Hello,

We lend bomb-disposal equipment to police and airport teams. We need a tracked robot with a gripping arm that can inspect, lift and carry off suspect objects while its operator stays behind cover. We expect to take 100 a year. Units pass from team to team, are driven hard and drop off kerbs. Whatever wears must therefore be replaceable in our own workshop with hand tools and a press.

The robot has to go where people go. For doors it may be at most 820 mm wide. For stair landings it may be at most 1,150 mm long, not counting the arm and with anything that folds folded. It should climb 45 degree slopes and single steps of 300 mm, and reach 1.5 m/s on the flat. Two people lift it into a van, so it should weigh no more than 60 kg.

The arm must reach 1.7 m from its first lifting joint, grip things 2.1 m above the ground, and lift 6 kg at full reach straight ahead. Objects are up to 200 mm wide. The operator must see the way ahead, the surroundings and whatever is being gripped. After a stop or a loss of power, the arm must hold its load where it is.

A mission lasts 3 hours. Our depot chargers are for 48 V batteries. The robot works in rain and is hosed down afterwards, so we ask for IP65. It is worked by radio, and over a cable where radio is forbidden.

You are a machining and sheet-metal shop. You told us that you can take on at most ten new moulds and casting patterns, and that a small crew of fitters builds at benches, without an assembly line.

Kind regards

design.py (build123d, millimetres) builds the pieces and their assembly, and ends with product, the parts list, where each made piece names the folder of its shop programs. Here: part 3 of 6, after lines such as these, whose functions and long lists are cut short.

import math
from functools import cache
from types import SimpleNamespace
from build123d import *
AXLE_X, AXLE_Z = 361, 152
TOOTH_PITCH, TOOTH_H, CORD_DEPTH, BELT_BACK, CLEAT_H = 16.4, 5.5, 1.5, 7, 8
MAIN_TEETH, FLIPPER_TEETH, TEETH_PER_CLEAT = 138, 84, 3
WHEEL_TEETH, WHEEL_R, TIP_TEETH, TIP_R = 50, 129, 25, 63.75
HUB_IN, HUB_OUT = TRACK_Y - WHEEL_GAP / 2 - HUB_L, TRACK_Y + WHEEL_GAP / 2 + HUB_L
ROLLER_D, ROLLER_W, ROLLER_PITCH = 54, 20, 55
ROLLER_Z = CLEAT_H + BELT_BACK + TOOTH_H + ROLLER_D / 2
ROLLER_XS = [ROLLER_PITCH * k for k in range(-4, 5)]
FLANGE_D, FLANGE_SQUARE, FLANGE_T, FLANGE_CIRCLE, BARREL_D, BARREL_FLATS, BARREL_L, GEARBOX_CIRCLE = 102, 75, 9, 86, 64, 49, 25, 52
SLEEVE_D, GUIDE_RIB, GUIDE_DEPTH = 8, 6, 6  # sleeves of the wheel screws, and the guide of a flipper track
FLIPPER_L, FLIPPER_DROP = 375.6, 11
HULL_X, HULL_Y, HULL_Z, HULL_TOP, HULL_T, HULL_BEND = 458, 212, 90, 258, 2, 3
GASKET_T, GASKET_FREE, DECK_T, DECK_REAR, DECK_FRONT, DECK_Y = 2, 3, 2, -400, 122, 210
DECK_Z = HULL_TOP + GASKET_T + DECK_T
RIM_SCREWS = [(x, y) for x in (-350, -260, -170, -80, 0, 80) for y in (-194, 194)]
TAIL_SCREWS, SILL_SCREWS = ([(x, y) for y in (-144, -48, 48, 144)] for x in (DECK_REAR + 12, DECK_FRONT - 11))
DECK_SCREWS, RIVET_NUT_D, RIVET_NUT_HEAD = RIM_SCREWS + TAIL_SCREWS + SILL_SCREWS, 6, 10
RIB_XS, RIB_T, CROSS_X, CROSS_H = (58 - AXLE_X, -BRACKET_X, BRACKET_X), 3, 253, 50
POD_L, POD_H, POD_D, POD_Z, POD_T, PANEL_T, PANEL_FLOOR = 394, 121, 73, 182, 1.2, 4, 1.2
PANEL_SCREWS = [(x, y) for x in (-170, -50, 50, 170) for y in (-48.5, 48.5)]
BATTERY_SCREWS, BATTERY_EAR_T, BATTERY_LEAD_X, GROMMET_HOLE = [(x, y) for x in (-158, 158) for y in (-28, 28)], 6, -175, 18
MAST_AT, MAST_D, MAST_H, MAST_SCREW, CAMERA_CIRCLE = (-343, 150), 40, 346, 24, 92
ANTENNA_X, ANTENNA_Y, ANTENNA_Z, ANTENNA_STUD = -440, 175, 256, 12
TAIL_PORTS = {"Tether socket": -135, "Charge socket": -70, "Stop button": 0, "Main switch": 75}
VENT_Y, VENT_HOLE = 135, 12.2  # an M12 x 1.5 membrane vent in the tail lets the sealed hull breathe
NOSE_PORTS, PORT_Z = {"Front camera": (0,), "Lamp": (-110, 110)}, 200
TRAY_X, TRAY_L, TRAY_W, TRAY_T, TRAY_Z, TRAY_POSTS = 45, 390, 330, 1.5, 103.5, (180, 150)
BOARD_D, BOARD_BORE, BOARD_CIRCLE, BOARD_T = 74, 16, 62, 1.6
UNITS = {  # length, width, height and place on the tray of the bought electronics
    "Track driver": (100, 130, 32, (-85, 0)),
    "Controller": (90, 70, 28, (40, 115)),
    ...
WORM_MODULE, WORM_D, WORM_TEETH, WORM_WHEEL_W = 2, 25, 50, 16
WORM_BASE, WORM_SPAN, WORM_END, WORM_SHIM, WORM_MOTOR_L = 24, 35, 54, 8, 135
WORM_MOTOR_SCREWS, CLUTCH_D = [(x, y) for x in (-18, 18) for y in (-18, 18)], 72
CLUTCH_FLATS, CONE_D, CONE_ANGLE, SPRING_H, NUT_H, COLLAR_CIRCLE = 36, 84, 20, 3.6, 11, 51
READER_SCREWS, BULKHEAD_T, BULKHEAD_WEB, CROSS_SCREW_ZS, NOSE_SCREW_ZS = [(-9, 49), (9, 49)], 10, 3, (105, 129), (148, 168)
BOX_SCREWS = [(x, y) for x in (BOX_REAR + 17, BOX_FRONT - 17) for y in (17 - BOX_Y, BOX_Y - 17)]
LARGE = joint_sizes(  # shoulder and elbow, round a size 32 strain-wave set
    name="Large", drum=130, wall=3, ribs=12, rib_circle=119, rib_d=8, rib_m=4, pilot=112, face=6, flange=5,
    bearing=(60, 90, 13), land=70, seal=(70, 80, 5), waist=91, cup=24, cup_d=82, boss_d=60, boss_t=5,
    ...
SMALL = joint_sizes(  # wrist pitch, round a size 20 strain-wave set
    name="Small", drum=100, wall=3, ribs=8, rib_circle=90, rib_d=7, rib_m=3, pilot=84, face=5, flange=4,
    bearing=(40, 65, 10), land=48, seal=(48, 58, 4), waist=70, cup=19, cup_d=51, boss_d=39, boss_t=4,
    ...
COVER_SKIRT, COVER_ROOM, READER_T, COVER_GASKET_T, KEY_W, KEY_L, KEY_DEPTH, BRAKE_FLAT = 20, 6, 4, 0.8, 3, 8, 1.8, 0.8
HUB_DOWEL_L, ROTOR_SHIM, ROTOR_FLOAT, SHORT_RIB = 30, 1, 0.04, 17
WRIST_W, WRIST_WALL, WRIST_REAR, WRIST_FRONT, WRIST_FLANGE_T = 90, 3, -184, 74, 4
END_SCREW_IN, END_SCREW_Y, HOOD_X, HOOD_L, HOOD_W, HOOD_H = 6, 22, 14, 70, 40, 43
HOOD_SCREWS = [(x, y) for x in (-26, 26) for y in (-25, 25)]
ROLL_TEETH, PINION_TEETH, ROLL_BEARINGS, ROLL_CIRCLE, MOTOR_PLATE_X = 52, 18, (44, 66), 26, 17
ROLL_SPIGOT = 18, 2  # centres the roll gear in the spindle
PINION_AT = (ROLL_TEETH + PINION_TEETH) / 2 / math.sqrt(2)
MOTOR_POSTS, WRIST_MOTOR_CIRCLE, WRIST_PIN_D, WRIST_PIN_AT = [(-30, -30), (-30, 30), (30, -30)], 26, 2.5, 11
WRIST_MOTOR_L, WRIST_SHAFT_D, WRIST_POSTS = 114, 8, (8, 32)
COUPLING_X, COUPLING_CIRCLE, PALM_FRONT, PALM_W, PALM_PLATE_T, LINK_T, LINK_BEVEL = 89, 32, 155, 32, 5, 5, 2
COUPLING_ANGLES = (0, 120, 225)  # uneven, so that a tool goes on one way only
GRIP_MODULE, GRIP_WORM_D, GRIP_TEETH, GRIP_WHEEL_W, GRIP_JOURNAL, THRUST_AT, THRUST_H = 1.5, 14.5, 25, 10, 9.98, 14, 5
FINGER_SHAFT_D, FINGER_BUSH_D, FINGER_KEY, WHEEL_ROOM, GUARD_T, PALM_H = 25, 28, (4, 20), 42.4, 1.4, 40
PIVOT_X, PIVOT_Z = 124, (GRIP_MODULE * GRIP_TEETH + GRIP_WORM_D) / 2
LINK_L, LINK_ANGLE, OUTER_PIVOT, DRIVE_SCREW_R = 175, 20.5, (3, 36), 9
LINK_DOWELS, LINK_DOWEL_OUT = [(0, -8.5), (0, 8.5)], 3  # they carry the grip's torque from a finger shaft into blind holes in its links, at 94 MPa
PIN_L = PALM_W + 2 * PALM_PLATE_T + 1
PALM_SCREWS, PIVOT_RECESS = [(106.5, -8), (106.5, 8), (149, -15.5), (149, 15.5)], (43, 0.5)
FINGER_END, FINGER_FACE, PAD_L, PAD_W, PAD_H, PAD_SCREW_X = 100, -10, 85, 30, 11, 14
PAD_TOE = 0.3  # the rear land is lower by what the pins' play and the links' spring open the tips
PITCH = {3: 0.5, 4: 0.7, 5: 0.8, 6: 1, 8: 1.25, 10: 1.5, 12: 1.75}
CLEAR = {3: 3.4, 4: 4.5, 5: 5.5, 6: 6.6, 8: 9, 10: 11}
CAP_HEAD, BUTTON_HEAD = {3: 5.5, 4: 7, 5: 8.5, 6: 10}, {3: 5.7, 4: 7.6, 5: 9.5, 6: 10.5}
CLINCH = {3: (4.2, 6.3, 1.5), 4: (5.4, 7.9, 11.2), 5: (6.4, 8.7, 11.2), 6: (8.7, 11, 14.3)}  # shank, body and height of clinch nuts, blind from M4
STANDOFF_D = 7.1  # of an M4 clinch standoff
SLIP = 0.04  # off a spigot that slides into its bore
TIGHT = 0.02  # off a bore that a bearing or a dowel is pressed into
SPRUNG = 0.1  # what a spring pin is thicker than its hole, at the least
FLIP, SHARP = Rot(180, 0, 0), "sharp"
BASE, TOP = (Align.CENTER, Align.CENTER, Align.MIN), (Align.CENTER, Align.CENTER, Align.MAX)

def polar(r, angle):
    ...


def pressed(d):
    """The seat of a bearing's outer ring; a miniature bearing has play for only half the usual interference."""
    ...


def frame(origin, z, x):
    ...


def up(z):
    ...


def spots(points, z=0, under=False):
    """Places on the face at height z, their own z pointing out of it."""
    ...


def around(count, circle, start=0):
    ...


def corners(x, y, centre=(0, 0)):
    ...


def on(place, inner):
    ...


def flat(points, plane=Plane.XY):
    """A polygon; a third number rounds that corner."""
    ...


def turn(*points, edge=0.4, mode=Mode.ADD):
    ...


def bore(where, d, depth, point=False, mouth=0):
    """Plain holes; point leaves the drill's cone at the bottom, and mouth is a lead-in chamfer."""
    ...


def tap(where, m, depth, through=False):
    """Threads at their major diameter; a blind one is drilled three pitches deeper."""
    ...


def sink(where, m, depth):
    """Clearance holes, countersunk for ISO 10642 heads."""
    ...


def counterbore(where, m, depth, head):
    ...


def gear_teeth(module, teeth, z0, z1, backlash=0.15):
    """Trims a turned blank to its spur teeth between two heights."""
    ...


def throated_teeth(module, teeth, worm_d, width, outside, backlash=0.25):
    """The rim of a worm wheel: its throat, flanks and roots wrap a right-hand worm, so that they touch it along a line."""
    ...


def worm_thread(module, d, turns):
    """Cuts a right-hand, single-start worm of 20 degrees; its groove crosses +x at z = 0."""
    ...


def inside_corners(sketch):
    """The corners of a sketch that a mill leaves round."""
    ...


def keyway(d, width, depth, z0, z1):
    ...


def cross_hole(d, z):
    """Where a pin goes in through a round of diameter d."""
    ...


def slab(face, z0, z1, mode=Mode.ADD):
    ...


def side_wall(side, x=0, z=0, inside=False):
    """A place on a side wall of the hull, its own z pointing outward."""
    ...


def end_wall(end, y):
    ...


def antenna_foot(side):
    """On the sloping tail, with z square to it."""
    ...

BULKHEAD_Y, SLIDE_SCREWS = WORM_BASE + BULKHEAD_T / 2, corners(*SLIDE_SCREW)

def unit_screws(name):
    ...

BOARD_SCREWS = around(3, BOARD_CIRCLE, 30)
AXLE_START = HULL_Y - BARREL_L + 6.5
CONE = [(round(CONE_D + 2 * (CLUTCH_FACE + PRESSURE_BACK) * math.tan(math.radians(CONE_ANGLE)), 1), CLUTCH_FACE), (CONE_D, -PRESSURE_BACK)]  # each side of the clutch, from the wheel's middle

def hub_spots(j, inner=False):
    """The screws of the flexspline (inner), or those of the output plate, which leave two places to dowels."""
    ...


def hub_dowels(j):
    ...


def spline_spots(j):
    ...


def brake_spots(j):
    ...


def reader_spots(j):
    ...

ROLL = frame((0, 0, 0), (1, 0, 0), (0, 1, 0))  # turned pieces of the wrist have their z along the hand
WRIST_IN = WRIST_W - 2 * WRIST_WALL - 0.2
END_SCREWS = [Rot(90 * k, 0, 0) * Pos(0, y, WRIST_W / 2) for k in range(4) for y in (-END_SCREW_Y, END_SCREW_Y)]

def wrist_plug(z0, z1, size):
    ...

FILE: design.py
def make_wrist_end():
    with BuildPart() as end:
        extrude(wrist_plug(WRIST_REAR - 3, WRIST_REAR, WRIST_W), 3)
        extrude(wrist_plug(WRIST_REAR, 0, WRIST_IN), 11)
        with BuildSketch(Plane.XY.offset(WRIST_REAR)):  # hollow between the bosses of its screws
            Rectangle(WRIST_IN - 5, WRIST_IN - 5)
            with PolarLocations(WRIST_IN / 2, 4), Locations((0, END_SCREW_Y)):
                SlotCenterToCenter(12, 8, mode=Mode.SUBTRACT)
            for (x, y), wall in zip(BOARD_SCREWS, ((WRIST_IN / 2, END_SCREW_Y - 2), (-WRIST_IN / 2, 15), (0, -WRIST_IN / 2))):
                SlotArc(Edge.make_line((x, y), wall), 11, mode=Mode.SUBTRACT)
            offset(amount=-5.2)
            offset(amount=5.2)
        extrude(amount=11, mode=Mode.SUBTRACT)
        tap(spots(BOARD_SCREWS, WRIST_REAR + 11), 3, 8)
        tap(on(ROLL.inverse() * Pos(WRIST_REAR + END_SCREW_IN), [p * up(-WRIST_WALL) for p in END_SCREWS[::2]]), 3, 6.5)
    return end.part


NOSE_BACK, NOSE_FACE = WRIST_FRONT - 12, WRIST_FRONT + 6
NOSE_POCKETS = (0, -7, 22), (90, 0, 36), (180, 0, 36), (270, 7, 22)  # side, middle and length; two stop short of the pinion's boss
COUPLING_PINS = [polar(COUPLING_CIRCLE / 2, angle) for angle in COUPLING_ANGLES]


def make_wrist_nose():  # two 6807 bearings and a lip seal, and a 698 for the end of the roll pinion
    rear, front = ROLL_BEARINGS
    with BuildPart() as nose:
        extrude(wrist_plug(WRIST_FRONT, NOSE_FACE, WRIST_W), NOSE_FACE - WRIST_FRONT)
        extrude(wrist_plug(NOSE_BACK, WRIST_FRONT, WRIST_IN), WRIST_FRONT - NOSE_BACK)
        with BuildSketch(Plane.XY.offset(rear)) as boss:
            Circle(27)
            with Locations((PINION_AT, PINION_AT)):
                Circle(12.5)
            fillet(inside_corners(boss), 10.5)
        extrude(amount=NOSE_BACK - rear)
        bore(spots([(PINION_AT, PINION_AT)], rear, under=True), pressed(19), 6)
        bore(spots([(PINION_AT, PINION_AT)], rear, under=True), 15, 16)
        for k in (1, -1):  # ribs guard the coupling ring
            extrude(flat([(k * 33, NOSE_FACE), (k * 44, NOSE_FACE), (k * 44, NOSE_FACE + 2), (k * 35, NOSE_FACE + 18), (k * 33, NOSE_FACE + 18)], Plane.YZ), 14, both=True)
        with BuildSketch(Plane.XY.offset(NOSE_BACK)):  # pockets between the screws
            for side, shift, length in NOSE_POCKETS:
                with Locations(Rot(0, 0, side) * Pos(shift, 33.5)):
                    SlotOverall(length, 10.5)
        extrude(amount=NOSE_FACE - 3 - NOSE_BACK, mode=Mode.SUBTRACT)
        bore([up(NOSE_FACE)], 47 - TIGHT, NOSE_FACE - front)
        bore([up(rear) * FLIP], 47 - TIGHT, 7)
        bore([up(rear) * FLIP], 43, front - rear)
        tap(spots(MOTOR_POSTS, NOSE_BACK, under=True), 4, 9)
        tap(on(ROLL.inverse() * Pos(WRIST_FRONT - END_SCREW_IN), [p * up(-WRIST_WALL) for p in END_SCREWS]), 3, 6.5)
    return nose.part


def make_spindle():
    (rear, front), (recess, deep) = ROLL_BEARINGS, ROLL_SPIGOT
    with BuildPart() as spindle:
        turn((14, rear + deep + 0.5), (recess, rear + deep + 0.5), (recess, rear), (35, rear), (35, front + 7), (40, front + 7), (40, COUPLING_X - 5), (47, COUPLING_X - 5), (47, COUPLING_X), (pressed(21), COUPLING_X), (pressed(21), COUPLING_X - 13), (18, COUPLING_X - 13),
             (18, COUPLING_X - 14), (14, COUPLING_X - 14))
        tap(spots(around(4, ROLL_CIRCLE), rear, under=True), 4, 11)
        bore(spots(COUPLING_PINS, COUPLING_X), 3.98, 8.5, point=True)
    return spindle.part


def make_roll_gear():
    rear, tip, (spigot, long) = ROLL_BEARINGS[0], ROLL_TEETH + 2, ROLL_SPIGOT
    with BuildPart() as gear:
        turn((14, rear - 14), (39, rear - 14), (39, rear - 9), (tip, rear - 9), (tip, rear - 1), (39, rear - 1), (39, rear), (spigot - TIGHT, rear), (spigot - TIGHT, rear + long), (14, rear + long))
        counterbore(spots(around(4, ROLL_CIRCLE), rear - 14, under=True), 4, 14, 6.5)
        gear_teeth(1, ROLL_TEETH, rear - 9, rear - 1, backlash=0.1)
    return gear.part


def make_roll_pinion():  # its stub runs in the nose, which takes three quarters of the tooth force
    rear, start = ROLL_BEARINGS[0], MOTOR_PLATE_X + 6
    with BuildPart() as pinion:
        turn((WRIST_SHAFT_D, start), (14, start), (14, rear - 10), (PINION_TEETH + 2, rear - 10), (PINION_TEETH + 2, rear - 1), (10.5, rear - 1), (10.5, rear - 0.3), (8, rear - 0.3), (8, rear + 6.5), (0, rear + 6.5),
             (0, start + 15), (WRIST_SHAFT_D, start + 15))
        bore([cross_hole(14, MOTOR_PLATE_X + WRIST_PIN_AT)], WRIST_PIN_D, 14)
        gear_teeth(1, PINION_TEETH, rear - 10, rear - 1, backlash=0.1)
    return pinion.part


def make_grip_shaft():  # its flared slot takes the tang of the tool's worm
    start = MOTOR_PLATE_X + 6
    with BuildPart() as shaft:
        turn((WRIST_SHAFT_D, start), (12, start), (12, COUPLING_X - 0.5), (0, COUPLING_X - 0.5), (0, start + 16), (WRIST_SHAFT_D, start + 16))
        with Locations(up(COUPLING_X - 7)):
            Box(14, 4, 8, align=BASE, mode=Mode.SUBTRACT)
        extrude(flat([(0, COUPLING_X - 4), (4.5, COUPLING_X + 0.5), (-4.5, COUPLING_X + 0.5)], Plane.YZ), 7, both=True, mode=Mode.SUBTRACT)
        bore([cross_hole(12, MOTOR_PLATE_X + WRIST_PIN_AT)], WRIST_PIN_D, 12)
    return shaft.part


MOTOR_PLATE_T = 5
WRIST_MOTORS = [Location(), Pos(PINION_AT, PINION_AT)]
WRIST_MOTOR_SCREWS = [p for motor in WRIST_MOTORS for p in on(motor, spots(around(4, WRIST_MOTOR_CIRCLE), MOTOR_PLATE_T))]
ROLL_READER = Pos(-32, 0, MOTOR_PLATE_T) * Rot(0, 0, 90)
READER_HOLES = [(x, 0) for x, _ in READER_SCREWS]


def make_motor_plate():
    with BuildPart() as plate:
        slab(flat([(-36, -36, 6), (36, -36, 6), (41, 0), (41, 41, 12), (0, 41), (-36, 36, 6)]), 0, MOTOR_PLATE_T)
        bore(on(up(MOTOR_PLATE_T), WRIST_MOTORS), 15, MOTOR_PLATE_T)
        sink(WRIST_MOTOR_SCREWS, 3, MOTOR_PLATE_T)
        bore(spots(MOTOR_POSTS, MOTOR_PLATE_T), CLEAR[4], MOTOR_PLATE_T)
        tap(on(ROLL_READER, spots(READER_HOLES)), 3, MOTOR_PLATE_T, through=True)
    return plate.part


RING_LOCK = Rot(0, 0, 162) * cross_hole(59, COUPLING_X - 3)


def make_coupling_ring():  # M50 x 1.5; draws the tool against the spindle, and a set screw locks it there
    start, end = COUPLING_X - 8, COUPLING_X + 11
    with BuildPart() as ring:
        turn((40.4, start), (62, start), (62, end), (50, end), (50, COUPLING_X - 1), (50.6, COUPLING_X - 1), (50.6, COUPLING_X - 5), (40.4, COUPLING_X - 5))
        with BuildSketch(Plane.XY.offset(start)):
            RegularPolygon(29.5, 10, major_radius=False)
        extrude(amount=end - start, mode=Mode.INTERSECT)
        tap([RING_LOCK], 3, 4.6, through=True)
    return ring.part


STEM_END, WORM_SEAT, PLUG_END = COUPLING_X + 12, 109.5, PALM_FRONT - 12
GUARD_SCREW = (PALM_FRONT - 4.5, PALM_H / 2)


def palm_side(side, y=PALM_W / 2):
    """A side of the palm in the hand's coordinates, z pointing outward."""
    return frame((0, side * y, 0), (0, side, 0), (1, 0, 0))


def make_palm():  # M50 x 1.5 on the stem, M24 x 1.5 for the plug
    with BuildPart() as palm:
        turn((13, COUPLING_X), (49, COUPLING_X), (50, COUPLING_X + 0.5), (50, STEM_END - 2.5), (47.7, STEM_END - 2.5), (47.7, STEM_END), (54, STEM_END), (54, PALM_FRONT), (24, PALM_FRONT), (24, PLUG_END), (22.5, PLUG_END), (22.5, WORM_SEAT), (13, WORM_SEAT), edge=0)
        with BuildSketch(Plane.XY.offset(STEM_END)):
            Rectangle(60, 60)
            Rectangle(PALM_W, PALM_H, mode=Mode.SUBTRACT)
        extrude(amount=PALM_FRONT - STEM_END, mode=Mode.SUBTRACT)
        side = ROLL.inverse() * palm_side(1)
        bore(on(side, spots([(PIVOT_X, PIVOT_Z), (PIVOT_X, -PIVOT_Z)])), WHEEL_ROOM, PALM_W)
        tap([p for k in (1, -1) for p in on(ROLL.inverse() * palm_side(k), spots(PALM_SCREWS))], 4, 7)
        tap([frame((0, k * GUARD_SCREW[1], GUARD_SCREW[0]), (0, k, 0), (1, 0, 0)) for k in (1, -1)], 3, 5)
        bore(spots(COUPLING_PINS, COUPLING_X, under=True), 4.1, 8.5, point=True, mouth=1)
    return palm.part

def make_worm_plug():  # journal of the grip worm, and seat of its thrust bearing
    seat = PIVOT_X + THRUST_AT + THRUST_H + 0.1
    with BuildPart() as plug:
        turn((10.03, seat), (21.7, seat), (21.7, PLUG_END + 3), (24, PLUG_END + 3), (24, PALM_FRONT - 2.5), (21.7, PALM_FRONT - 2.5), (21.7, PALM_FRONT), (28, PALM_FRONT), (28, PALM_FRONT + 9), (0, PALM_FRONT + 9), (0, PALM_FRONT - 3), (10.03, PALM_FRONT - 3))
        with Locations(*((0, y, PALM_FRONT + 2) for y in (-16, 16))):
            Box(30, 8, 7, align=BASE, mode=Mode.SUBTRACT)
    return plug.part


def make_grip_worm():  # z from the finger pivots
    tip, tang, rear = GRIP_WORM_D + 2 * GRIP_MODULE, COUPLING_X - 6 - PIVOT_X, WORM_SEAT + 1.6 - PIVOT_X
    with BuildPart() as worm:
        turn((0, tang), (GRIP_JOURNAL, tang), (GRIP_JOURNAL, rear), (13.5, rear), (13.5, -11), (10.6, -11), (10.6, -7), (tip, -7), (tip, 7), (10.6, 7), (10.6, 11), (13.5, 11), (13.5, THRUST_AT),
             (GRIP_JOURNAL, THRUST_AT), (GRIP_JOURNAL, 27), (0, 27))
        worm_thread(GRIP_MODULE, GRIP_WORM_D, 2)
        with Locations(*((0, y, tang) for y in (-4.95, 4.95))):
            Box(12, 6, 6, align=BASE, mode=Mode.SUBTRACT)
        for k in (1, -1):  # the tang is pointed, and turns itself into its slot
            extrude(flat([(k * 0.45, tang), (k * 2.45, tang), (k * 2.45, tang + 2)], Plane.YZ), 6, both=True, mode=Mode.SUBTRACT)
    return worm.part


FINGER_KEYWAY = Rot(0, 0, 90) * frame((FINGER_SHAFT_D / 2 - 2.5, 0, 0), (1, 0, 0), (0, 0, 1))


def make_finger_shaft():  # keyed to its worm wheel, which slides over a journal and is pressed onto the raised middle; an odd number of teeth and two drive holes let one piece serve both fingers
    journal, middle, seat = FINGER_SHAFT_D - TIGHT, FINGER_SHAFT_D + TIGHT, PALM_W / 2 - 2
    with BuildPart() as shaft:
        turn((0, -PIN_L / 2), (journal, -PIN_L / 2), (journal, -seat - 0.5), (middle, -seat), (middle, seat), (journal, seat + 0.5), (journal, PIN_L / 2), (0, PIN_L / 2))
        for end in (Location(), FLIP):
            tap([end * up(PIN_L / 2)], 5, 10)
            tap(on(end, spots([(-DRIVE_SCREW_R, 0), (DRIVE_SCREW_R, 0)], PIN_L / 2)), 4, 9)
            bore(on(end, spots(LINK_DOWELS, PIN_L / 2)), 3.98, 7.5, point=True)
        with BuildSketch(Plane(FINGER_KEYWAY)):
            SlotOverall(*FINGER_KEY[::-1])
        extrude(amount=FINGER_KEY[0], mode=Mode.SUBTRACT)
    return shaft.part


def make_wheel_guard():  # between the palm plates, it keeps the grease on a finger's worm wheel and the dirt off it
    (x, low), inner = GUARD_SCREW, WHEEL_ROOM / 2
    with BuildPart() as guard:
        with BuildSketch():
            with Locations((PIVOT_X, PIVOT_Z)):
                Circle(inner + GUARD_T)
            add(flat([(PIVOT_X, low), (PALM_FRONT, low), (PALM_FRONT, low + 2), (PIVOT_X, low + 2)]))
            with Locations((PIVOT_X, PIVOT_Z)):
                Circle(inner, mode=Mode.SUBTRACT)
            add(flat([(0, 0), (PALM_FRONT, 0), (PALM_FRONT, low), (0, low)]), mode=Mode.SUBTRACT)
        extrude(amount=PALM_W / 2 - 0.1, both=True)
        bore([frame((x, low + 2, 0), (0, 1, 0), (1, 0, 0))], CLEAR[3], 2)
    return guard.part


def make_palm_plate():
    outer = [(PIVOT_X + OUTER_PIVOT[0], k * (PIVOT_Z + OUTER_PIVOT[1])) for k in (1, -1)]
    half = [(STEM_END + 0.3, 33, 12), (outer[0][0] - 2, outer[0][1] + 23, 10), (PALM_FRONT, 24, 6)]
    with BuildPart() as plate:
        slab(flat(half + [(x, -y, r) for x, y, r in half[::-1]]), 0, PALM_PLATE_T)
        pivots = spots([(PIVOT_X, PIVOT_Z), (PIVOT_X, -PIVOT_Z)], PALM_PLATE_T)
        bore(pivots, FINGER_BUSH_D, PALM_PLATE_T)
        bore(pivots, *PIVOT_RECESS)
        bore(spots(outer, PALM_PLATE_T), 8.03, PALM_PLATE_T)
        sink(spots(PALM_SCREWS, PALM_PLATE_T), 4, PALM_PLATE_T)
    return plate.part


def make_inner_link():
    with BuildPart() as link:
        with BuildSketch() as outline:
            Circle(20)
            add(flat([(0, -17), (LINK_L, -9), (LINK_L, 9), (0, 17)]))
            with Locations((LINK_L, 0)):
                Circle(9)
            fillet([v for v in outline.vertices() if 5 < v.X < 19], 8)
        extrude(amount=LINK_T)
        chamfer(link.faces().sort_by(Axis.Z)[-1].outer_wire().edges(), LINK_BEVEL)
        bore(spots([(LINK_L / 2, 0), (LINK_L, 0)], LINK_T), 5.1, LINK_T)
        bore([up(LINK_T)], CLEAR[5], LINK_T)
        bore(spots([(DRIVE_SCREW_R, 0)], LINK_T), CLEAR[4], LINK_T)
        bore(spots(LINK_DOWELS, under=True), 4.03, LINK_DOWEL_OUT + 0.8)
    return link.part


def make_outer_link():
    with BuildPart() as link:
        with BuildSketch() as outline:
            with Locations((0, 0), (LINK_L, 0)):
                Circle(8.5)
            with Locations((LINK_L / 2, 0)):
                Rectangle(LINK_L, 13)
            fillet([v for v in outline.vertices() if abs(v.Y) > 1], 6)
            with Locations(*((LINK_L / 2 + k * 50, 0) for k in (-1, 0, 1))):
                SlotOverall(42, 6, mode=Mode.SUBTRACT)
        extrude(amount=7, both=True)
        Cylinder(7, PALM_W - 0.4)
        bore(spots([(0, 0)], PALM_W / 2 - 0.2), 8.03, PALM_W - 0.4)
        bore(spots([(LINK_L, 0)], 7), 8.03, 14)
    return link.part


def make_link_pin():
    with BuildPart() as pin:
        turn((0, -PIN_L / 2), (7.98, -PIN_L / 2), (7.98, PIN_L / 2), (0, PIN_L / 2), edge=0.3)
        tap([up(PIN_L / 2), FLIP * up(PIN_L / 2)], 5, 12)
    return pin.part


PAD_AT = frame((FINGER_END - PAD_L / 2, FINGER_FACE, 0), (0, -1, 0), (1, 0, 0))
PAD_SCREWS = [(-PAD_SCREW_X, 0), (PAD_SCREW_X, 0)]


def make_finger():  # about the inner link's pin; +y points away from the other finger
    ear, back = OUTER_PIVOT, 3
    with BuildPart() as finger:
        extrude(flat([(-11, FINGER_FACE, 9.9), (FINGER_END, FINGER_FACE), (FINGER_END, back, 2), (41, back, 8), (ear[0] - 8.5, ear[1] + 24, 9.9)]), PAD_W / 2, both=True)
        with Locations((0, 0), ear):
            Cylinder(7.5, PIN_L - 0.6)
        with Locations((0, ear[1] - 25)):  # a fork for the outer link
            Box(80, 50, 14.6, align=(Align.CENTER, Align.MIN, Align.CENTER), mode=Mode.SUBTRACT)
        bore(spots([(0, 0), ear], PIN_L / 2 - 0.3), 8.03, PIN_L - 0.6)
        tap(on(PAD_AT, spots(PAD_SCREWS)), 4, 7)
    return finger.part


def make_pad():  # soft, 70 Shore A
    x = PAD_L / 2
    with BuildPart() as pad:
        with BuildSketch():
            RectangleRounded(PAD_L, PAD_W, 1.5)
        extrude(amount=PAD_H, taper=1)
        extrude(flat([(x - 19, PAD_H), (x - 20, 5), (20 - x, 5), (19 - x, PAD_H)], Plane.XZ), PAD_W / 2, both=True, mode=Mode.SUBTRACT)
        with Locations((-x, 0, PAD_H - PAD_TOE)):
            Box(PAD_L, PAD_W, 1, align=BASE, mode=Mode.SUBTRACT)
        with BuildSketch():  # cored under the raised ends
            with GridLocations(PAD_L - 19.5, 13, 2, 2):
                RectangleRounded(12, 9.5, 2)
        extrude(amount=7, taper=1, mode=Mode.SUBTRACT)
        sink(spots(PAD_SCREWS, 5), 4, 5)
    return pad.part


def make_camera_hood():
    with BuildPart() as hood:
        with BuildSketch():
            RectangleRounded(HOOD_L, HOOD_W + 20, 3)
        extrude(amount=3)
        extrude(flat([(-HOOD_W / 2, 3), (HOOD_W / 2, 3), (HOOD_W / 2, HOOD_H - 4), (HOOD_W / 2 - 4, HOOD_H), (4 - HOOD_W / 2, HOOD_H), (-HOOD_W / 2, HOOD_H - 4)], Plane.YZ), HOOD_L / 2, both=True)
        with BuildSketch():
            RectangleRounded(HOOD_L - 5, HOOD_W - 5, 5.5)
        extrude(amount=HOOD_H - 5, mode=Mode.SUBTRACT)
        bore([frame((HOOD_L / 2, 0, 21), (1, 0, 0), (0, 1, 0))], 20, 2.5)
        bore(spots(HOOD_SCREWS, 3), CLEAR[3], 3)
    return hood.part


# ---------------------------------------------------------------- bought parts, to their catalogue sizes


def round_part(*points, edge=0.3):
    with BuildPart() as part:
        turn(*points, edge=edge)
    return part.part


def plain_ring(inside, outside, high, edge=0.3):
    return round_part((inside, 0), (outside, 0), (outside, high), (inside, high), edge=edge)


def screw(kind, m, length):
    """Cap, button, countersunk or set screw; the shank points to -z."""
    tip = [(0, -length), (0.8 * m, -length), (m, 0.1 * m - length)]
    head, top = {
        "Cap": ([(m, 0), (CAP_HEAD.get(m, 0), 0), (CAP_HEAD.get(m, 0), 0.9 * m), (CAP_HEAD.get(m, 0) - 0.2 * m, m)], m),
        "Button": ([(m, 0), (BUTTON_HEAD.get(m, 0), 0), (BUTTON_HEAD.get(m, 0), 0.08 * m), (1.6 * m, 0.3 * m), (m, 0.55 * m)], 0.55 * m),
        "Countersunk": ([(m, -0.62 * m), (2.24 * m, 0)], 0),
        "Set": ([(m, 0)], 0)}[kind]
    with BuildPart() as part:
        turn(*tip, *head, (0, top), edge=0)
        with BuildSketch(Plane.XY.offset(top)):
            RegularPolygon({"Cap": 0.4, "Set": 0.25}.get(kind, 0.31) * m, 6, major_radius=False)
        extrude(amount=-0.45 * m, mode=Mode.SUBTRACT)
    return part.part


def bearing_part(d, outer, wide, which):
    """One ring of a bearing; the rolling elements are counted with the outer one."""
    split = d + (outer - d) * (0.32 if outer - d <= 14 and d <= 25 and d != 15 else 0.45)
    return plain_ring(d, split, wide) if which == "inner" else plain_ring(split, outer, wide)


def clinch_nut(m):  # the undercut that the sheet flows into is left off
    shank, body, high = CLINCH[m]
    end = [(m, high)] if m == 3 else [(0, high), (0, high - 1.5), (m, high - 1.5)]
    return round_part((m, -0.9), (shank, -0.9), (shank, 0), (body, 0), (body, high), *end, edge=0)


def rivet_nut():  # the bulge that setting raises under the sheet is left off
    return round_part((0, -12), (RIVET_NUT_D, -12), (RIVET_NUT_D, 0), (RIVET_NUT_HEAD, 0), (RIVET_NUT_HEAD, GASKET_T), (4, GASKET_T), (4, -10), (0, -10), edge=0)


def tray_post():  # clinched like the nuts; its toothed head is left off
    return round_part((0, 0), (STANDOFF_D, 0), (STANDOFF_D, 12), (4, 12), (4, 3), (0, 3), edge=0)


def tie_mount():  # holds the slack that lets the deck be lifted with its leads plugged in
    with BuildPart() as mount:
        turn((4, 0), (14, 0), (14, 12), (0, 12), (0, 7), (4, 7))
        with Locations(up(9.5)):
            Box(16, 5, 1.6, mode=Mode.SUBTRACT)
    return mount.part


def grommet(cable_d):
    return round_part((cable_d, -2), (21, -2), (21, 0), (GROMMET_HOLE, 0), (GROMMET_HOLE, HULL_T), (19.4, HULL_T), (GROMMET_HOLE, HULL_T + 2), (cable_d, HULL_T + 2))


ARM_LEADS = {"plus": (2, "red", (-2, 1.2)), "minus": (2, "black", (-2, -1.2)), "bus": (3.5, "grey", (2, 0))}  # diameter, colour and place in a bore


def cable_grip():
    with BuildPart() as grip:
        turn((0, 0), (19.8, 0), (19.8, 10), (0, 10), edge=1)  # squeezed by 9 per cent in its 18 mm bore
        for d, _, (x, y) in ARM_LEADS.values():
            bore(spots([(2 * x, 2 * y)], 10), d, 10)
    return grip.part


def key(width, length):
    with BuildPart() as bar:
        with BuildSketch():
            SlotOverall(length, width)
        extrude(amount=width)
    return bar.part


def worm_wheel():  # bored to the two cones of its clutch
    with BuildPart() as wheel:
        throated_teeth(WORM_MODULE, WORM_TEETH, WORM_D, WORM_WHEEL_W, WORM_MODULE * (WORM_TEETH + 3))
        side = [*CONE, (0, CONE[1][1])]
        turn(*[(d, -z) for d, z in side[::-1]], *side, edge=0, mode=Mode.SUBTRACT)
    return wheel.part


def finger_wheel():  # with a hub on each side and a DIN 6885 keyway
    half = PALM_W / 2 - 1.2
    with BuildPart() as wheel:
        throated_teeth(GRIP_MODULE, GRIP_TEETH, GRIP_WORM_D, GRIP_WHEEL_W, WHEEL_ROOM - 0.8)
        Cylinder(15.5, 2 * half)
        bore([up(half)], FINGER_SHAFT_D, 2 * half)
        with Locations(Rot(0, 0, 90)):
            keyway(FINGER_SHAFT_D, FINGER_KEY[0] + 0.02, 1.7, -half, half)
    return wheel.part


def flanged_bush(d, outside, flange, length, thick):
    return round_part((d, -length), (outside, -length), (outside, 0), (flange, 0), (flange, thick), (d, thick))


def spring_pin(d, length):
    return plain_ring(d / 3, d + SPRUNG, length)


def dowel(d, length):
    return round_part((0, 0), (d, 0), (d, length), (0, length), edge=d / 10)


def hexagon(flats, z0, z1):
    with BuildSketch(Plane.XY.offset(z0)) as outline:
        RegularPolygon(flats / 2, 6, major_radius=False)
    extrude(outline.sketch, z1 - z0)


def post(m, length):
    """A hexagon spacer with a stud at one end."""
    with BuildPart() as part:
        hexagon({3: 5.5, 4: 7}[m], 0, length)
        Cylinder(m / 2, 2 * m, align=TOP)
        bore([up(length)], m, min(length - 1.5, 9))
    return part.part


def circlip(groove, outside):
    with BuildPart() as clip:
        turn((groove, 0.05), (outside, 0.05), (outside, 1.25), (groove, 1.25), edge=0)
        Box(outside, 3, 2, align=(Align.MIN, Align.CENTER, Align.MIN), mode=Mode.SUBTRACT)
    return clip.part


def o_ring(bore_d, cord):
    with BuildPart() as ring:
        Torus((bore_d + cord) / 2, cord / 2)
    return ring.part


def panel_nut(m=22, flats=26, high=4):
    with BuildPart() as nut:
        hexagon(flats, 0, high)
        bore([up(high)], m, high)
    return nut.part


def vent():  # air passes from the holes round its cap through a membrane into its bore; the membrane and the O-ring under its head are left off
    with BuildPart() as plug:
        turn((0, -10), (12, -10), (12, 0), (15.5, 0), (15.5, 7), (0, 7))
        hexagon(16, 0, 3)
        bore([up(-10) * FLIP], 6, 16)
        bore([Rot(0, 0, 60 * k) * frame((8, 0, 4.5), (1, 0, 0), (0, 1, 0)) for k in range(6)], 2, 8)
    return plug.part


def panel_part(behind, *front):
    """A part with an M22 x 1 body, standing on a panel at z = 0."""
    return round_part((0, -behind), (20, -behind), (20, -12), (22, -12), (22, 0), *front, edge=0.5)


def capped_socket():
    with BuildPart() as socket:
        add(panel_part(22, (30, 0), (30, 14), (24, 14), (24, 20), (27, 20), (27, 30), (12, 32), (12, 38), (0, 38)))
        with BuildSketch():
            RectangleRounded(42, 42, 5)
        extrude(amount=3)
        with Locations(*spots(corners(16, 16), 3)):
            Cylinder(3, 3, align=BASE)
    return socket.part


def belt_line(wheels):
    """The cord of a track round its wheels (x, z, radius), anticlockwise: arcs (x, z, radius, from, to), each followed by a straight run."""
    leaves = [math.atan2(b[1] - a[1], b[0] - a[0]) - math.acos((a[2] - b[2]) / math.dist(a[:2], b[:2])) for a, b in zip(wheels, wheels[1:] + wheels[:1])]
    return [(*wheel, start, start + (end - start) % math.tau) for wheel, start, end in zip(wheels, leaves[-1:] + leaves[:-1], leaves)]


def arc_point(arc, angle, out=0):
    return Vector(arc[0] + (arc[2] + out) * math.cos(angle), arc[1] + (arc[2] + out) * math.sin(angle))


def belt_teeth(line, count):
    """Each tooth's place, x outward, and the wheel that it lies on. One tooth sits in the first wheel's groove that is opposite the folded flipper."""
    runs = [(arc, (arc[4] - arc[3]) * arc[2], arc_point(after, after[3]) - arc_point(arc, arc[4])) for arc, after in zip(line, line[1:] + line[:1])]
    total, teeth = sum(bend + run.length for _, bend, run in runs), []
    for k in range(count):
        s = ((math.radians(FLIPPER_DROP) - line[0][3]) % math.tau * line[0][2] + k * total / count) % total
        for wheel, (arc, bend, run) in enumerate(runs):
            if s <= bend + run.length:
                angle = min(arc[3] + s / arc[2], arc[4])
                teeth.append((arc_point(arc, angle) + run.normalized() * max(s - bend, 0), math.degrees(angle), wheel if s < bend else None))
                break
            s -= bend + run.length
    return teeth


def wheel_turn(teeth, wheel):
    """The direction in which a groove of that wheel must point to take the track's teeth."""
    angles = [angle for _, angle, lies_on in teeth if lies_on == wheel]
    return angles[len(angles) // 2]


TIP_AT = Vector(AXLE_X, AXLE_Z) - Vector(polar(FLIPPER_L, FLIPPER_DROP))
MAIN_LINE = belt_line([(x, AXLE_Z, WHEEL_R + CORD_DEPTH) for x in (AXLE_X, -AXLE_X)] + [(x, ROLLER_Z, ROLLER_D / 2 + TOOTH_H + CORD_DEPTH) for x in (ROLLER_XS[0], ROLLER_XS[-1])])
FLIPPER_LINE = belt_line([(AXLE_X, AXLE_Z, WHEEL_R + CORD_DEPTH), (TIP_AT.X, TIP_AT.Y, TIP_R + CORD_DEPTH)])


def track(line, count, width, guided):
    """A corded rubber track with teeth inside and cleats outside. Tapered lugs guide it between twin wheels, or a rib as high as its teeth in the groove of single ones."""
    def loop(out):
        arcs = [Edge.make_three_point_arc(*(arc_point(arc, a, out) for a in (arc[3], (arc[3] + arc[4]) / 2, arc[4]))) for arc in line]
        return Wire(arcs + [Edge.make_line(a @ 1, b @ 0) for a, b in zip(arcs, arcs[1:] + arcs[:1])])

    def block(points, z0, z1):
        return Solid.extrude(up(z0) * flat(points), (0, 0, z1 - z0))

    half, inner, back = width / 2, -CORD_DEPTH, BELT_BACK - CORD_DEPTH
    tooth = [(0, -4), (inner - TOOTH_H, -2.4), (inner - TOOTH_H, 2.4), (0, 4)]
    teeth = [block(tooth, -half, half)]
    lug = lambda x, long, wide: flat(corners(long, wide)[:2] + corners(long, wide)[:1:-1], Plane.YZ.offset(x)).outer_wire()
    plan = lambda x, wide, long: flat([(-0.6 * wide, -long), (0.6 * wide, -long), (wide, -long / 2), (wide, long / 2), (0.6 * wide, long), (-0.6 * wide, long), (-wide, long / 2), (-wide, -long / 2)], Plane.YZ.offset(x)).outer_wire()
    cleat = [Solid.make_loft([plan(back - 2, 7, half - 0.5), plan(back + CLEAT_H, 5.5, half - 5)], ruled=True)] + [Solid.make_loft([lug(1, 6, 2.8), lug(inner - 12, 2, 1.6)], ruled=True)] * guided
    with BuildPart() as belt:
        extrude(Face(loop(back), [loop(inner)]), half, both=True)
        if not guided:
            extrude(Face(loop(0), [loop(inner - TOOTH_H + 0.5)]), GUIDE_RIB / 2, both=True)
        add([Pos(at) * Rot(0, 0, angle) * part for k, (at, angle, _) in enumerate(belt_teeth(line, count)) for part in teeth + cleat * (k % TEETH_PER_CLEAT == 0)], clean=False)
    return belt.part


GEARBOX_FACE, GEARBOX_SHAFT_END = HULL_Y - BARREL_L, HUB_IN - 15


def track_gearmotor():  # z is the distance from the robot's middle
    corner = GEARBOX_FACE - 78
    with BuildPart() as case:
        turn((0, corner), (BARREL_D, corner), (BARREL_D, GEARBOX_FACE), (42 - SLIP, GEARBOX_FACE), (42 - SLIP, GEARBOX_FACE + 6), (37, GEARBOX_FACE + 6), (37, GEARBOX_FACE), (14.1, GEARBOX_FACE),
             (14.1, GEARBOX_FACE - 4), (22.1, GEARBOX_FACE - 4), (22.1, GEARBOX_FACE - 8), (0, GEARBOX_FACE - 8))
        with BuildSketch(Plane.YZ.offset(-33)):
            with Locations((0, corner)):
                RectangleRounded(66, 62, 8)
        extrude(amount=170)
        with Locations(frame((137, 0, corner), (1, 0, 0), (0, 1, 0))):
            Cylinder(28, 38, align=BASE)
        bore(spots(around(4, GEARBOX_CIRCLE, 45), GEARBOX_FACE), 5, 11)
    return case.part


def track_gearmotor_shaft():
    with BuildPart() as shaft:
        turn((0, GEARBOX_FACE - 7.9), (22, GEARBOX_FACE - 7.9), (22, GEARBOX_FACE - 4), (14, GEARBOX_FACE - 4), (14, GEARBOX_FACE + 0.1), (22, GEARBOX_FACE + 0.1), (22, AXLE_START), (14, AXLE_START),
             (14, GEARBOX_SHAFT_END), (6, GEARBOX_SHAFT_END), (6, GEARBOX_SHAFT_END - 16), (0, GEARBOX_SHAFT_END - 16))
        with Locations((7, 0, GEARBOX_SHAFT_END - 15)):  # its key
            Box(4.4, 4.98, 26)
    return shaft.part


def worm_gearmotor():  # its face at z = 0, its body toward -z
    with BuildPart() as case:
        turn((0, -WORM_MOTOR_L), (40, -WORM_MOTOR_L), (40, -58), (42, -58), (42, 0), (32 - SLIP, 0), (32 - SLIP, 2), (26, 2), (26, 0), (8.2, 0), (8.2, -6), (0, -6))
        with BuildSketch():
            RectangleRounded(46, 46, 4)
            Circle(10, mode=Mode.SUBTRACT)
        extrude(amount=-5)
        bore(spots(WORM_MOTOR_SCREWS), CLEAR[4], 5)
    return case.part


def wrist_gearmotor():
    with BuildPart() as case:
        turn((0, -WRIST_MOTOR_L), (30, -WRIST_MOTOR_L), (30, -44), (32, -44), (32, 0), (15 - SLIP, 0), (15 - SLIP, 2), (WRIST_SHAFT_D + 0.2, 2), (WRIST_SHAFT_D + 0.2, -6), (0, -6))
        bore(spots(around(4, WRIST_MOTOR_CIRCLE)), 3, 7)
    return case.part


def motor_shaft(d, length, pin, pin_at, loose=True):
    """An output shaft with a cross bore; loose if the spring pin is held by the hub."""
    with BuildPart() as shaft:
        turn((0, -5.9), (d, -5.9), (d, length), (0, length))
        bore([cross_hole(d, pin_at)], pin + SPRUNG * loose, d)
    return shaft.part


def clutch_nut():
    with BuildPart() as nut:
        turn((40, 0), (58, 0), (58, NUT_H), (40, NUT_H))
        with PolarLocations(29, 4):
            Box(5, 6, NUT_H, align=BASE, mode=Mode.SUBTRACT)
    return nut.part


def disc_spring():  # 5.3 high when free
    return round_part((41, 0), (43, 0), (80, SPRING_H - 3), (80, SPRING_H), (78, SPRING_H), (41, 3), edge=0)


def encoder_head():  # reads a magnetic ring on its -y side
    with BuildPart() as head:
        with Locations((0, -1.5)):
            Box(28, 13, 12.5, align=BASE)
        counterbore(spots(READER_HOLES, 12.5), 3, 12.5, 6.5)
    return head.part


def flexspline(j):
    with BuildPart() as cup:
        turn((j.hub_pilot, j.cup), (j.boss_d, j.cup), (j.boss_d, j.boss_top - 1), (j.cup_d - 0.4, j.boss_top - 1), (j.cup_d - 0.4, j.spline_top - 0.5), (j.cup_d - 2.4, j.spline_top - 0.5),
             (j.cup_d - 2.4, j.boss_top), (j.hub_pilot, j.boss_top), edge=0)
        bore(spots(hub_spots(j, True), j.boss_top), CLEAR[j.hub_m], j.boss_t)
        bore(spots(hub_dowels(j), j.boss_top), j.hub_m + 0.01, j.boss_t)
    return cup.part


def circular_spline(j):
    front, rear = j.cup_d + 2 - SLIP, j.cup_d + 4 - SLIP
    with BuildPart() as ring:
        turn((j.cup_d, j.spline - 2), (front, j.spline - 2), (front, j.spline), (j.spline_d, j.spline), (j.spline_d, j.spline_top), (rear, j.spline_top), (rear, j.spline_top + 1.5), (j.cup_d, j.spline_top + 1.5))
        bore(spots(spline_spots(j), j.spline_top), CLEAR[j.spline_m], j.spline_top - j.spline)
    return ring.part


def wave_generator(j):
    seat, high = j.rotor_bearing[0] + 2, j.spline_top - j.spline - 2
    with BuildPart() as plug:
        add(plain_ring(seat + SLIP, j.cup_d - 2.8, high))
        keyway(seat, KEY_W + 0.02, 1.4, 0, high)
    return plug.part


def stator(j, length):
    return plain_ring(j.stator[1], j.stator[0] - 0.06, length, edge=1)


def rotor(j, length):
    return plain_ring(j.rotor_bearing[0] + 2.06, j.stator[1] - 1, length - 4)


def rotor_shim(j):
    return plain_ring(j.rotor_bearing[0] + 0.1, j.rotor_bearing[0] + 2.5, ROTOR_SHIM, edge=0)


def brake(j):
    """Magnet, springs and armature; its back is tapped for an encoder reader and a board, where its own screws don't hold them."""
    bore_d, room = j.rotor_bearing[0] + 1, j.brake_circle - 6
    with BuildPart() as body:
        turn((room, 0), (j.brake_d, 0), (j.brake_d, j.brake_t), (bore_d, j.brake_t), (bore_d, 4.4), (room, 4.4))
        bore(spots(brake_spots(j), j.brake_t), CLEAR[3], j.brake_t)
        if j.post_on:
            bore(spots(reader_spots(j) + BOARD_SCREWS, j.brake_t), 3, 8)
    return body.part


def brake_disc(j):
    d = j.rotor_bearing[0] + SLIP
    with BuildPart() as disc:
        add(plain_ring(d, j.brake_circle - 7, 3.6))
        with Locations((d / 2 - BRAKE_FLAT, 0)):
            Box(2, d / 2, 3.6, align=(Align.MIN, Align.CENTER, Align.MIN))
    return disc.part


def joint_reader(j):
    with BuildPart() as reader:
        turn((j.rotor_bearing[0] + 10, 0), (j.reader_d + 2, 0), (j.reader_d + 2, READER_T), (j.rotor_bearing[0] + 10, READER_T))
        sink(spots(reader_spots(j), READER_T), 3, READER_T)
    return reader.part


def battery():
    with BuildPart() as pack:
        with BuildSketch():
            RectangleRounded(300, 80, 5)
        extrude(amount=66)
        with Locations(*BATTERY_SCREWS):
            Box(20, 16, BATTERY_EAR_T, align=BASE)
        bore(spots(BATTERY_SCREWS, BATTERY_EAR_T), CLEAR[4], BATTERY_EAR_T)
    return pack.part


def unit(name):
    """A boxed electronic unit on its flanges, with a row of keyed sockets on top."""
    length, width, high, centre = UNITS[name]
    with BuildPart() as box:
        Box(length + 18, width, 2, align=BASE)
        with BuildSketch():
            RectangleRounded(length, width, 3)
        extrude(amount=high)
        with Locations(*((0, y * width, high) for y in (-0.3, 0, 0.3))):
            Box(length / 2, width / 6, 6, align=BASE)
        bore(spots([(x - centre[0], y - centre[1]) for x, y in unit_screws(name)], 2), CLEAR[3], 2)
    return box.part


CAMERA_SEAM, CAMERA_AXIS = 43, 148


def camera_base():
    with BuildPart() as base:
        turn((0, 0), (152, 0), (160, 4), (160, CAMERA_SEAM), (60, CAMERA_SEAM), (60, CAMERA_SEAM + 8), (0, CAMERA_SEAM + 8))
        bore(spots(around(4, CAMERA_CIRCLE, 45), under=True), 5, 10)
    return base.part


def camera_yoke():
    with BuildPart() as yoke:
        with BuildSketch(Plane.XZ):
            with BuildLine():
                Polyline((0, CAMERA_AXIS + 75), (0, CAMERA_SEAM + 8.1), (30.1, CAMERA_SEAM + 8.1), (30.1, CAMERA_SEAM + 1), (79, CAMERA_SEAM + 1), (79, CAMERA_SEAM + 19), (75, CAMERA_SEAM + 24), (75, CAMERA_AXIS))
                RadiusArc((75, CAMERA_AXIS), (0, CAMERA_AXIS + 75), -75)
            make_face()
        revolve(axis=Axis.Z)
        with Locations(up(CAMERA_AXIS - 76)):
            Box(170, 66, 170, align=BASE, mode=Mode.SUBTRACT)
        with Locations(up(CAMERA_AXIS) * Rot(90, 0, 0)):
            Cylinder(12.1, 82, mode=Mode.SUBTRACT)
    return yoke.part


def camera_head():  # z along the tilt axis; zoom lens and lamp look along +x
    with BuildPart() as head:
        turn((0, -40.9), (24, -40.9), (24, -32), (128, -32), (144, -20), (144, 20), (128, 32), (24, 32), (24, 40.9), (0, 40.9))
        for y, d, reach in ((-8, 52, 73), (40, 38, 66)):
            with Locations(frame((0, y, 0), (1, 0, 0), (0, 1, 0))):
                Cylinder(d / 2, reach, align=BASE)
            bore([frame((reach, y, 0), (1, 0, 0), (0, 1, 0))], d - 8, 5)
    return head.part


def wrist_camera():
    with BuildPart() as camera:
        with BuildSketch():
            RectangleRounded(HOOD_L - 5.2, HOOD_W - 5.2, 5.5)
        extrude(amount=HOOD_H - 5)
        bore([frame((HOOD_L / 2 - 2.6, 0, 21), (1, 0, 0), (0, 1, 0))], 14, 3)
    return camera.part


def antenna_base(d, high):
    """A plated socket with an M12 stud; the antenna screws into its top, and a tall sleeve has two seams."""
    rings = [p for z in (high - 45, high - 22) if z > 30 for p in ((d, z), (d - 2, z), (d - 2, z + 1.5), (d, z + 1.5))]
    return round_part((0, -ANTENNA_STUD), (12, -ANTENNA_STUD), (12, 0), (24, 0), (24, 6), (18, 6), (18, 24), (d, 27), *rings, (d, high), (10, high), (10, high - 12), (0, high - 12))


def whip_antenna():
    return round_part((0, -10), (10, -10), (10, 0), (20, 0), (20, 78), (11, 92), (8, 132), (4.5, 138), (4, 478), (6.5, 480), (6, 492), (0, 494))


def rod_antenna():
    return round_part((0, -10), (10, -10), (10, 0), (25, 0), (25, 254), (26.5, 254), (26.5, 289), (0, 289))


# ---------------------------------------------------------------- the robot, in its order of assembly

places, bought, bodies, joins, joints, couples, loops, drives, groups = {}, {}, {"hull": []}, [], [], [], [], [], []
X, Y, Z = Vector(1, 0, 0), Vector(0, 1, 0), Vector(0, 0, 1)
SCREW_STANDARD = {"Cap": "ISO4762", "Button": "ISO7380", "Countersunk": "ISO10642", "Set": "ISO4026"}
UNDER_HEAD = {"Washer": 1.6, "Sealing ring": 1}
BEARINGS = {"608": (8, 22, 7), "698": (8, 19, 6), "6801": (12, 21, 5), "6804": (20, 32, 7), "6805": (25, 37, 7), "6702": (15, 21, 4), "6807": (35, 47, 7), "6904": (20, 37, 9), "6905": (25, 42, 9),
            "7002": (15, 32, 9), "RB6013": LARGE.bearing, "RB4010": SMALL.bearing}
BLACK, BRIGHT, RUBBER = "#1b1b1d paint", "stainless steel", "#1a1a1a rubber"


def axis_of(place):
    return Plane(place).z_dir


def thread(male, d, a, b, pitch=None):
    return {"male": male, "d": d, "pitch": pitch or PITCH[d], "from": list(a), "to": list(b)}


def tapped(points, m, z0, z1):
    return [thread(False, m, (x, y, z0), (x, y, z1)) for x, y in points]


class Bench:
    """Pieces that are put together in one place, in their order."""

    def __init__(self, name=None):
        self.name, self.steps = name, []

    def record(self, name, body, where):
        where = where if isinstance(where, list) else [where]
        names = [f"{name}-{len(places.setdefault(name, [])) + k + 1}" for k in range(len(where))]
        places[name] += where
        bodies.setdefault(body, []).extend(names)
        return names, where

    def step(self, names, way, travel, inside=None, **how):
        """inside: the shift that takes a piece within the hull to below the hatch."""
        if inside:
            how = {"path": [list(way * travel), *(move for move in ([0, inside[1], 0], [inside[0], 0, 0]) if any(move)), [0, 0, 200]]}
        self.steps.append({"put": names, **(how or {"from": list(way), "travel": travel})} if self.steps else {"put": names})

    def put(self, name, body, where, travel=60, way=1, join=None, **how):
        """Each copy comes from its own +z side (way 1), from its -z side (-1), or from a given direction. join: (copy, kind)."""
        names, where = self.record(name, body, where)
        comes = [way if isinstance(way, Vector) else axis_of(place) * way for place in where]
        for direction in {tuple(round(v, 5) for v in c): c for c in comes}.values():
            self.step([n for n, c in zip(names, comes) if (c - direction).length < 1e-4], direction, travel, **how)
        if join:
            joins.extend([n, *join] for n in names)
        return names[0]

    def screws(self, kind, m, length, body, where, bright=False, under=None, **how):
        """Bright screws are A2-70, the others class 10.9 or 12.9 in black zinc. under: a washer or a sealing ring under each head."""
        name = f"{'Bright ' + kind.lower() if bright else kind} screw M{m}x{length}"
        bought[name] = {"bought": f"{SCREW_STANDARD[kind]} M{m}x{length}", "material": "stainless steel 304" if bright else "alloy steel 42CrMo4", "finish": BRIGHT if bright else "black zinc steel"}
        if under:
            self.put(f"{under} M{m}", body, where, length + 3, **how)
            where = on_top(where, UNDER_HEAD[under])
        self.put(name, body, where, length + 3, **how)

    def unit(self, parts, way, travel, **how):
        """The fixed and moving parts of one bought unit, as (name, body, place)."""
        names = [self.record(*part)[0][0] for part in parts]
        self.step(names, way, travel, **how)
        return names

    def bearing(self, kind, where, outer, inner, way=1, travel=40, seat=None):
        d, outside, wide = BEARINGS[kind]
        listed = kind in ("608", "698", "6801", "6804", "6805")
        title = f"BEARING {kind}" if listed else f"{'crossed-roller' if kind[0] == 'R' else 'angular-contact ball' if kind[0] == '7' else 'sealed ball'} bearing {kind}, {d} x {outside} x {wide}"
        grams = math.pi / 4 * (outside ** 2 - d ** 2) * wide * (0.0065 if kind[0] == "R" else 0.0053)
        for ring, share in (("outer", 0.6), ("inner", 0.4)):
            bought[f"Bearing {kind} {ring}"] = {"bought": title, "finish": BRIGHT, **({} if listed else {"material": "bearing steel 100Cr6", "grams": round(grams * share)})}
        names = self.unit([(f"Bearing {kind} outer", outer, where), (f"Bearing {kind} inner", inner, where)], axis_of(where) * way, travel)
        if seat:
            joins.append([names[0], seat, "press"])

    def add(self, other, way=None, travel=None, **how):
        groups.append({"group": other.name, "steps": other.steps})
        self.step(["@" + other.name], way, travel, **how)


def hinge(name, on_body, moves, place, span=None, axis=None):
    joints.append({"name": name, "type": "hinge", "on": on_body, "moves": moves, "at": list(place.position), "axis": list(axis or axis_of(place)), **({"range": list(span)} if span else {})})


def drive(joint, by, rated, peak, speed, **more):
    drives.append({"joint": joint, "by": by, "rated": rated, "peak": peak, "speed": speed, "brake": True, **more})


def couple(follows, leads, between, ratio=None, **more):
    couples.append({"follows": follows, "drive": leads, "between": between, **({"ratio": ratio} if ratio else {}), **more})


def axle(x, z, side, angle=0):
    """An axle's coordinates: z is the distance from the robot's middle, and x is turned upward by angle."""
    return frame((x, 0, z), (0, side, 0), (polar(1, angle)[0], 0, polar(1, angle)[1]))


def clinch_nuts(bench, m, where, sheet, travel=8, **how):
    bench.put(f"Clinch nut M{m}", "hull", where, travel, join=(sheet, "press"), **how)


def panel_fitting(bench, name, place, wall, socket_way={}, nut_way={}):
    bench.put(name, "hull", place, 60, **socket_way)
    bench.put("Panel nut", "hull", place * up(-wall) * FLIP, 40, **nut_way)

TURNED_OVER = up(BOARD_T) * Rot(0, 180, 0)


def board_on_posts(bench, body, place, length, name="Driver board", points=BOARD_SCREWS, screwed=True):
    """A driver board is turned over, so that its sockets face away from the posts."""
    bench.put(f"Post M3x{length}", body, on(place, spots(points)), 12)
    bench.put(name, body, place * up(length) * (TURNED_OVER if name == "Driver board" else Location()), 20, axis_of(place))
    if screwed:
        bench.screws("Button", 3, 6, body, on(place, spots(points, length + BOARD_T)))


def build_hull(line):
    hull = Location()
    tub = line.put("Hull tub", "hull", hull)
    for side in (1, -1):
        line.put("Wall rib", "hull", [frame((x, 0, 0), (side, 0, 0), (0, side, 0)) for x in RIB_XS], 40, -Y * side, (tub, "weld"), inside=(0, 0))
    line.put("Cross member", "hull", frame((CROSS_X - RIB_T, 0, 0), (1, 0, 0), (0, 1, 0)), join=(tub, "weld"), path=[[0, 0, 2], [230, 0, 0]])
    sill = line.put("Sill", "hull", up(HULL_TOP), 20, join=(tub, "weld"))
    tail = line.put("Tail panel", "hull", hull, 120, -X, (tub, "weld"))
    nose = line.put("Nose panel", "hull", hull, 120, X, (tub, "weld"))
    line.put("Antenna foot", "hull", [antenna_foot(side) for side in (1, -1)], 30, join=(tail, "weld"))
    for side, name in ((1, "left"), (-1, "right")):
        pod, wall = Bench(f"{name} battery box"), side_wall(side, 0, POD_Z)
        box = pod.put("Battery box", "hull", wall, join=(tub, "weld"))
        clinch_nuts(pod, 3, on(wall, spots(PANEL_SCREWS, POD_D - POD_T, True)), box, 90)
        clinch_nuts(line, 4, on(side_wall(side, 0, POD_Z, True), spots(BATTERY_SCREWS, under=True)), tub, inside=(0, -60 * side))
        clinch_nuts(line, 6, on(side_wall(side, -AXLE_X, AXLE_Z, True), spots(SLIDE_SCREWS, under=True)), tub, inside=(30, -60 * side))
        line.add(pod, Y * side, 40)
    fore = Bench("fore deck")
    plate = fore.put("Fore deck", "hull", up(DECK_Z))
    clinch_nuts(fore, 6, spots(BOX_SCREWS, HULL_TOP, True), plate)
    line.add(fore, Z, 30)
    joins.extend([plate, other, "weld"] for other in (tub, sill, nose))
    for points, sheet in ((RIM_SCREWS, tub), (TAIL_SCREWS, tail), (SILL_SCREWS, sill)):
        line.put("Rivet nut", "hull", spots(points, HULL_TOP), 20, join=(sheet, "crimp"))
    line.put("Tray post", "hull", spots(corners(*TRAY_POSTS, (TRAY_X, 0)), HULL_Z), 20, -1, (tub, "press"))
    for name, y in TAIL_PORTS.items():
        panel_fitting(line, name, end_wall(-1, y), HULL_T)
    line.put("Vent", "hull", end_wall(-1, VENT_Y), 30)
    line.put("Vent nut", "hull", end_wall(-1, VENT_Y) * up(-HULL_T) * FLIP, 30)
    for name, ys in NOSE_PORTS.items():
        for y in ys:
            panel_fitting(line, name, end_wall(1, y), HULL_T)
    for side in (1, -1):
        pod = side_wall(side, 0, POD_Z)
        panel_fitting(line, "Battery socket", side_wall(side, BATTERY_LEAD_X, POD_Z), HULL_T, {"path": [[0, 26 * side, 0], [40, 0, 0], [0, 80 * side, 0]]}, {"inside": (0, 0)})
        line.put("Battery", "hull", pod, 90)
        line.screws("Cap", 4, 14, "hull", on(pod, spots(BATTERY_SCREWS, BATTERY_EAR_T)))
        line.put("Side panel", "hull", pod * up(POD_D), 30)
        line.screws("Button", 3, 6, "hull", on(pod, spots(PANEL_SCREWS, POD_D + PANEL_FLOOR)))
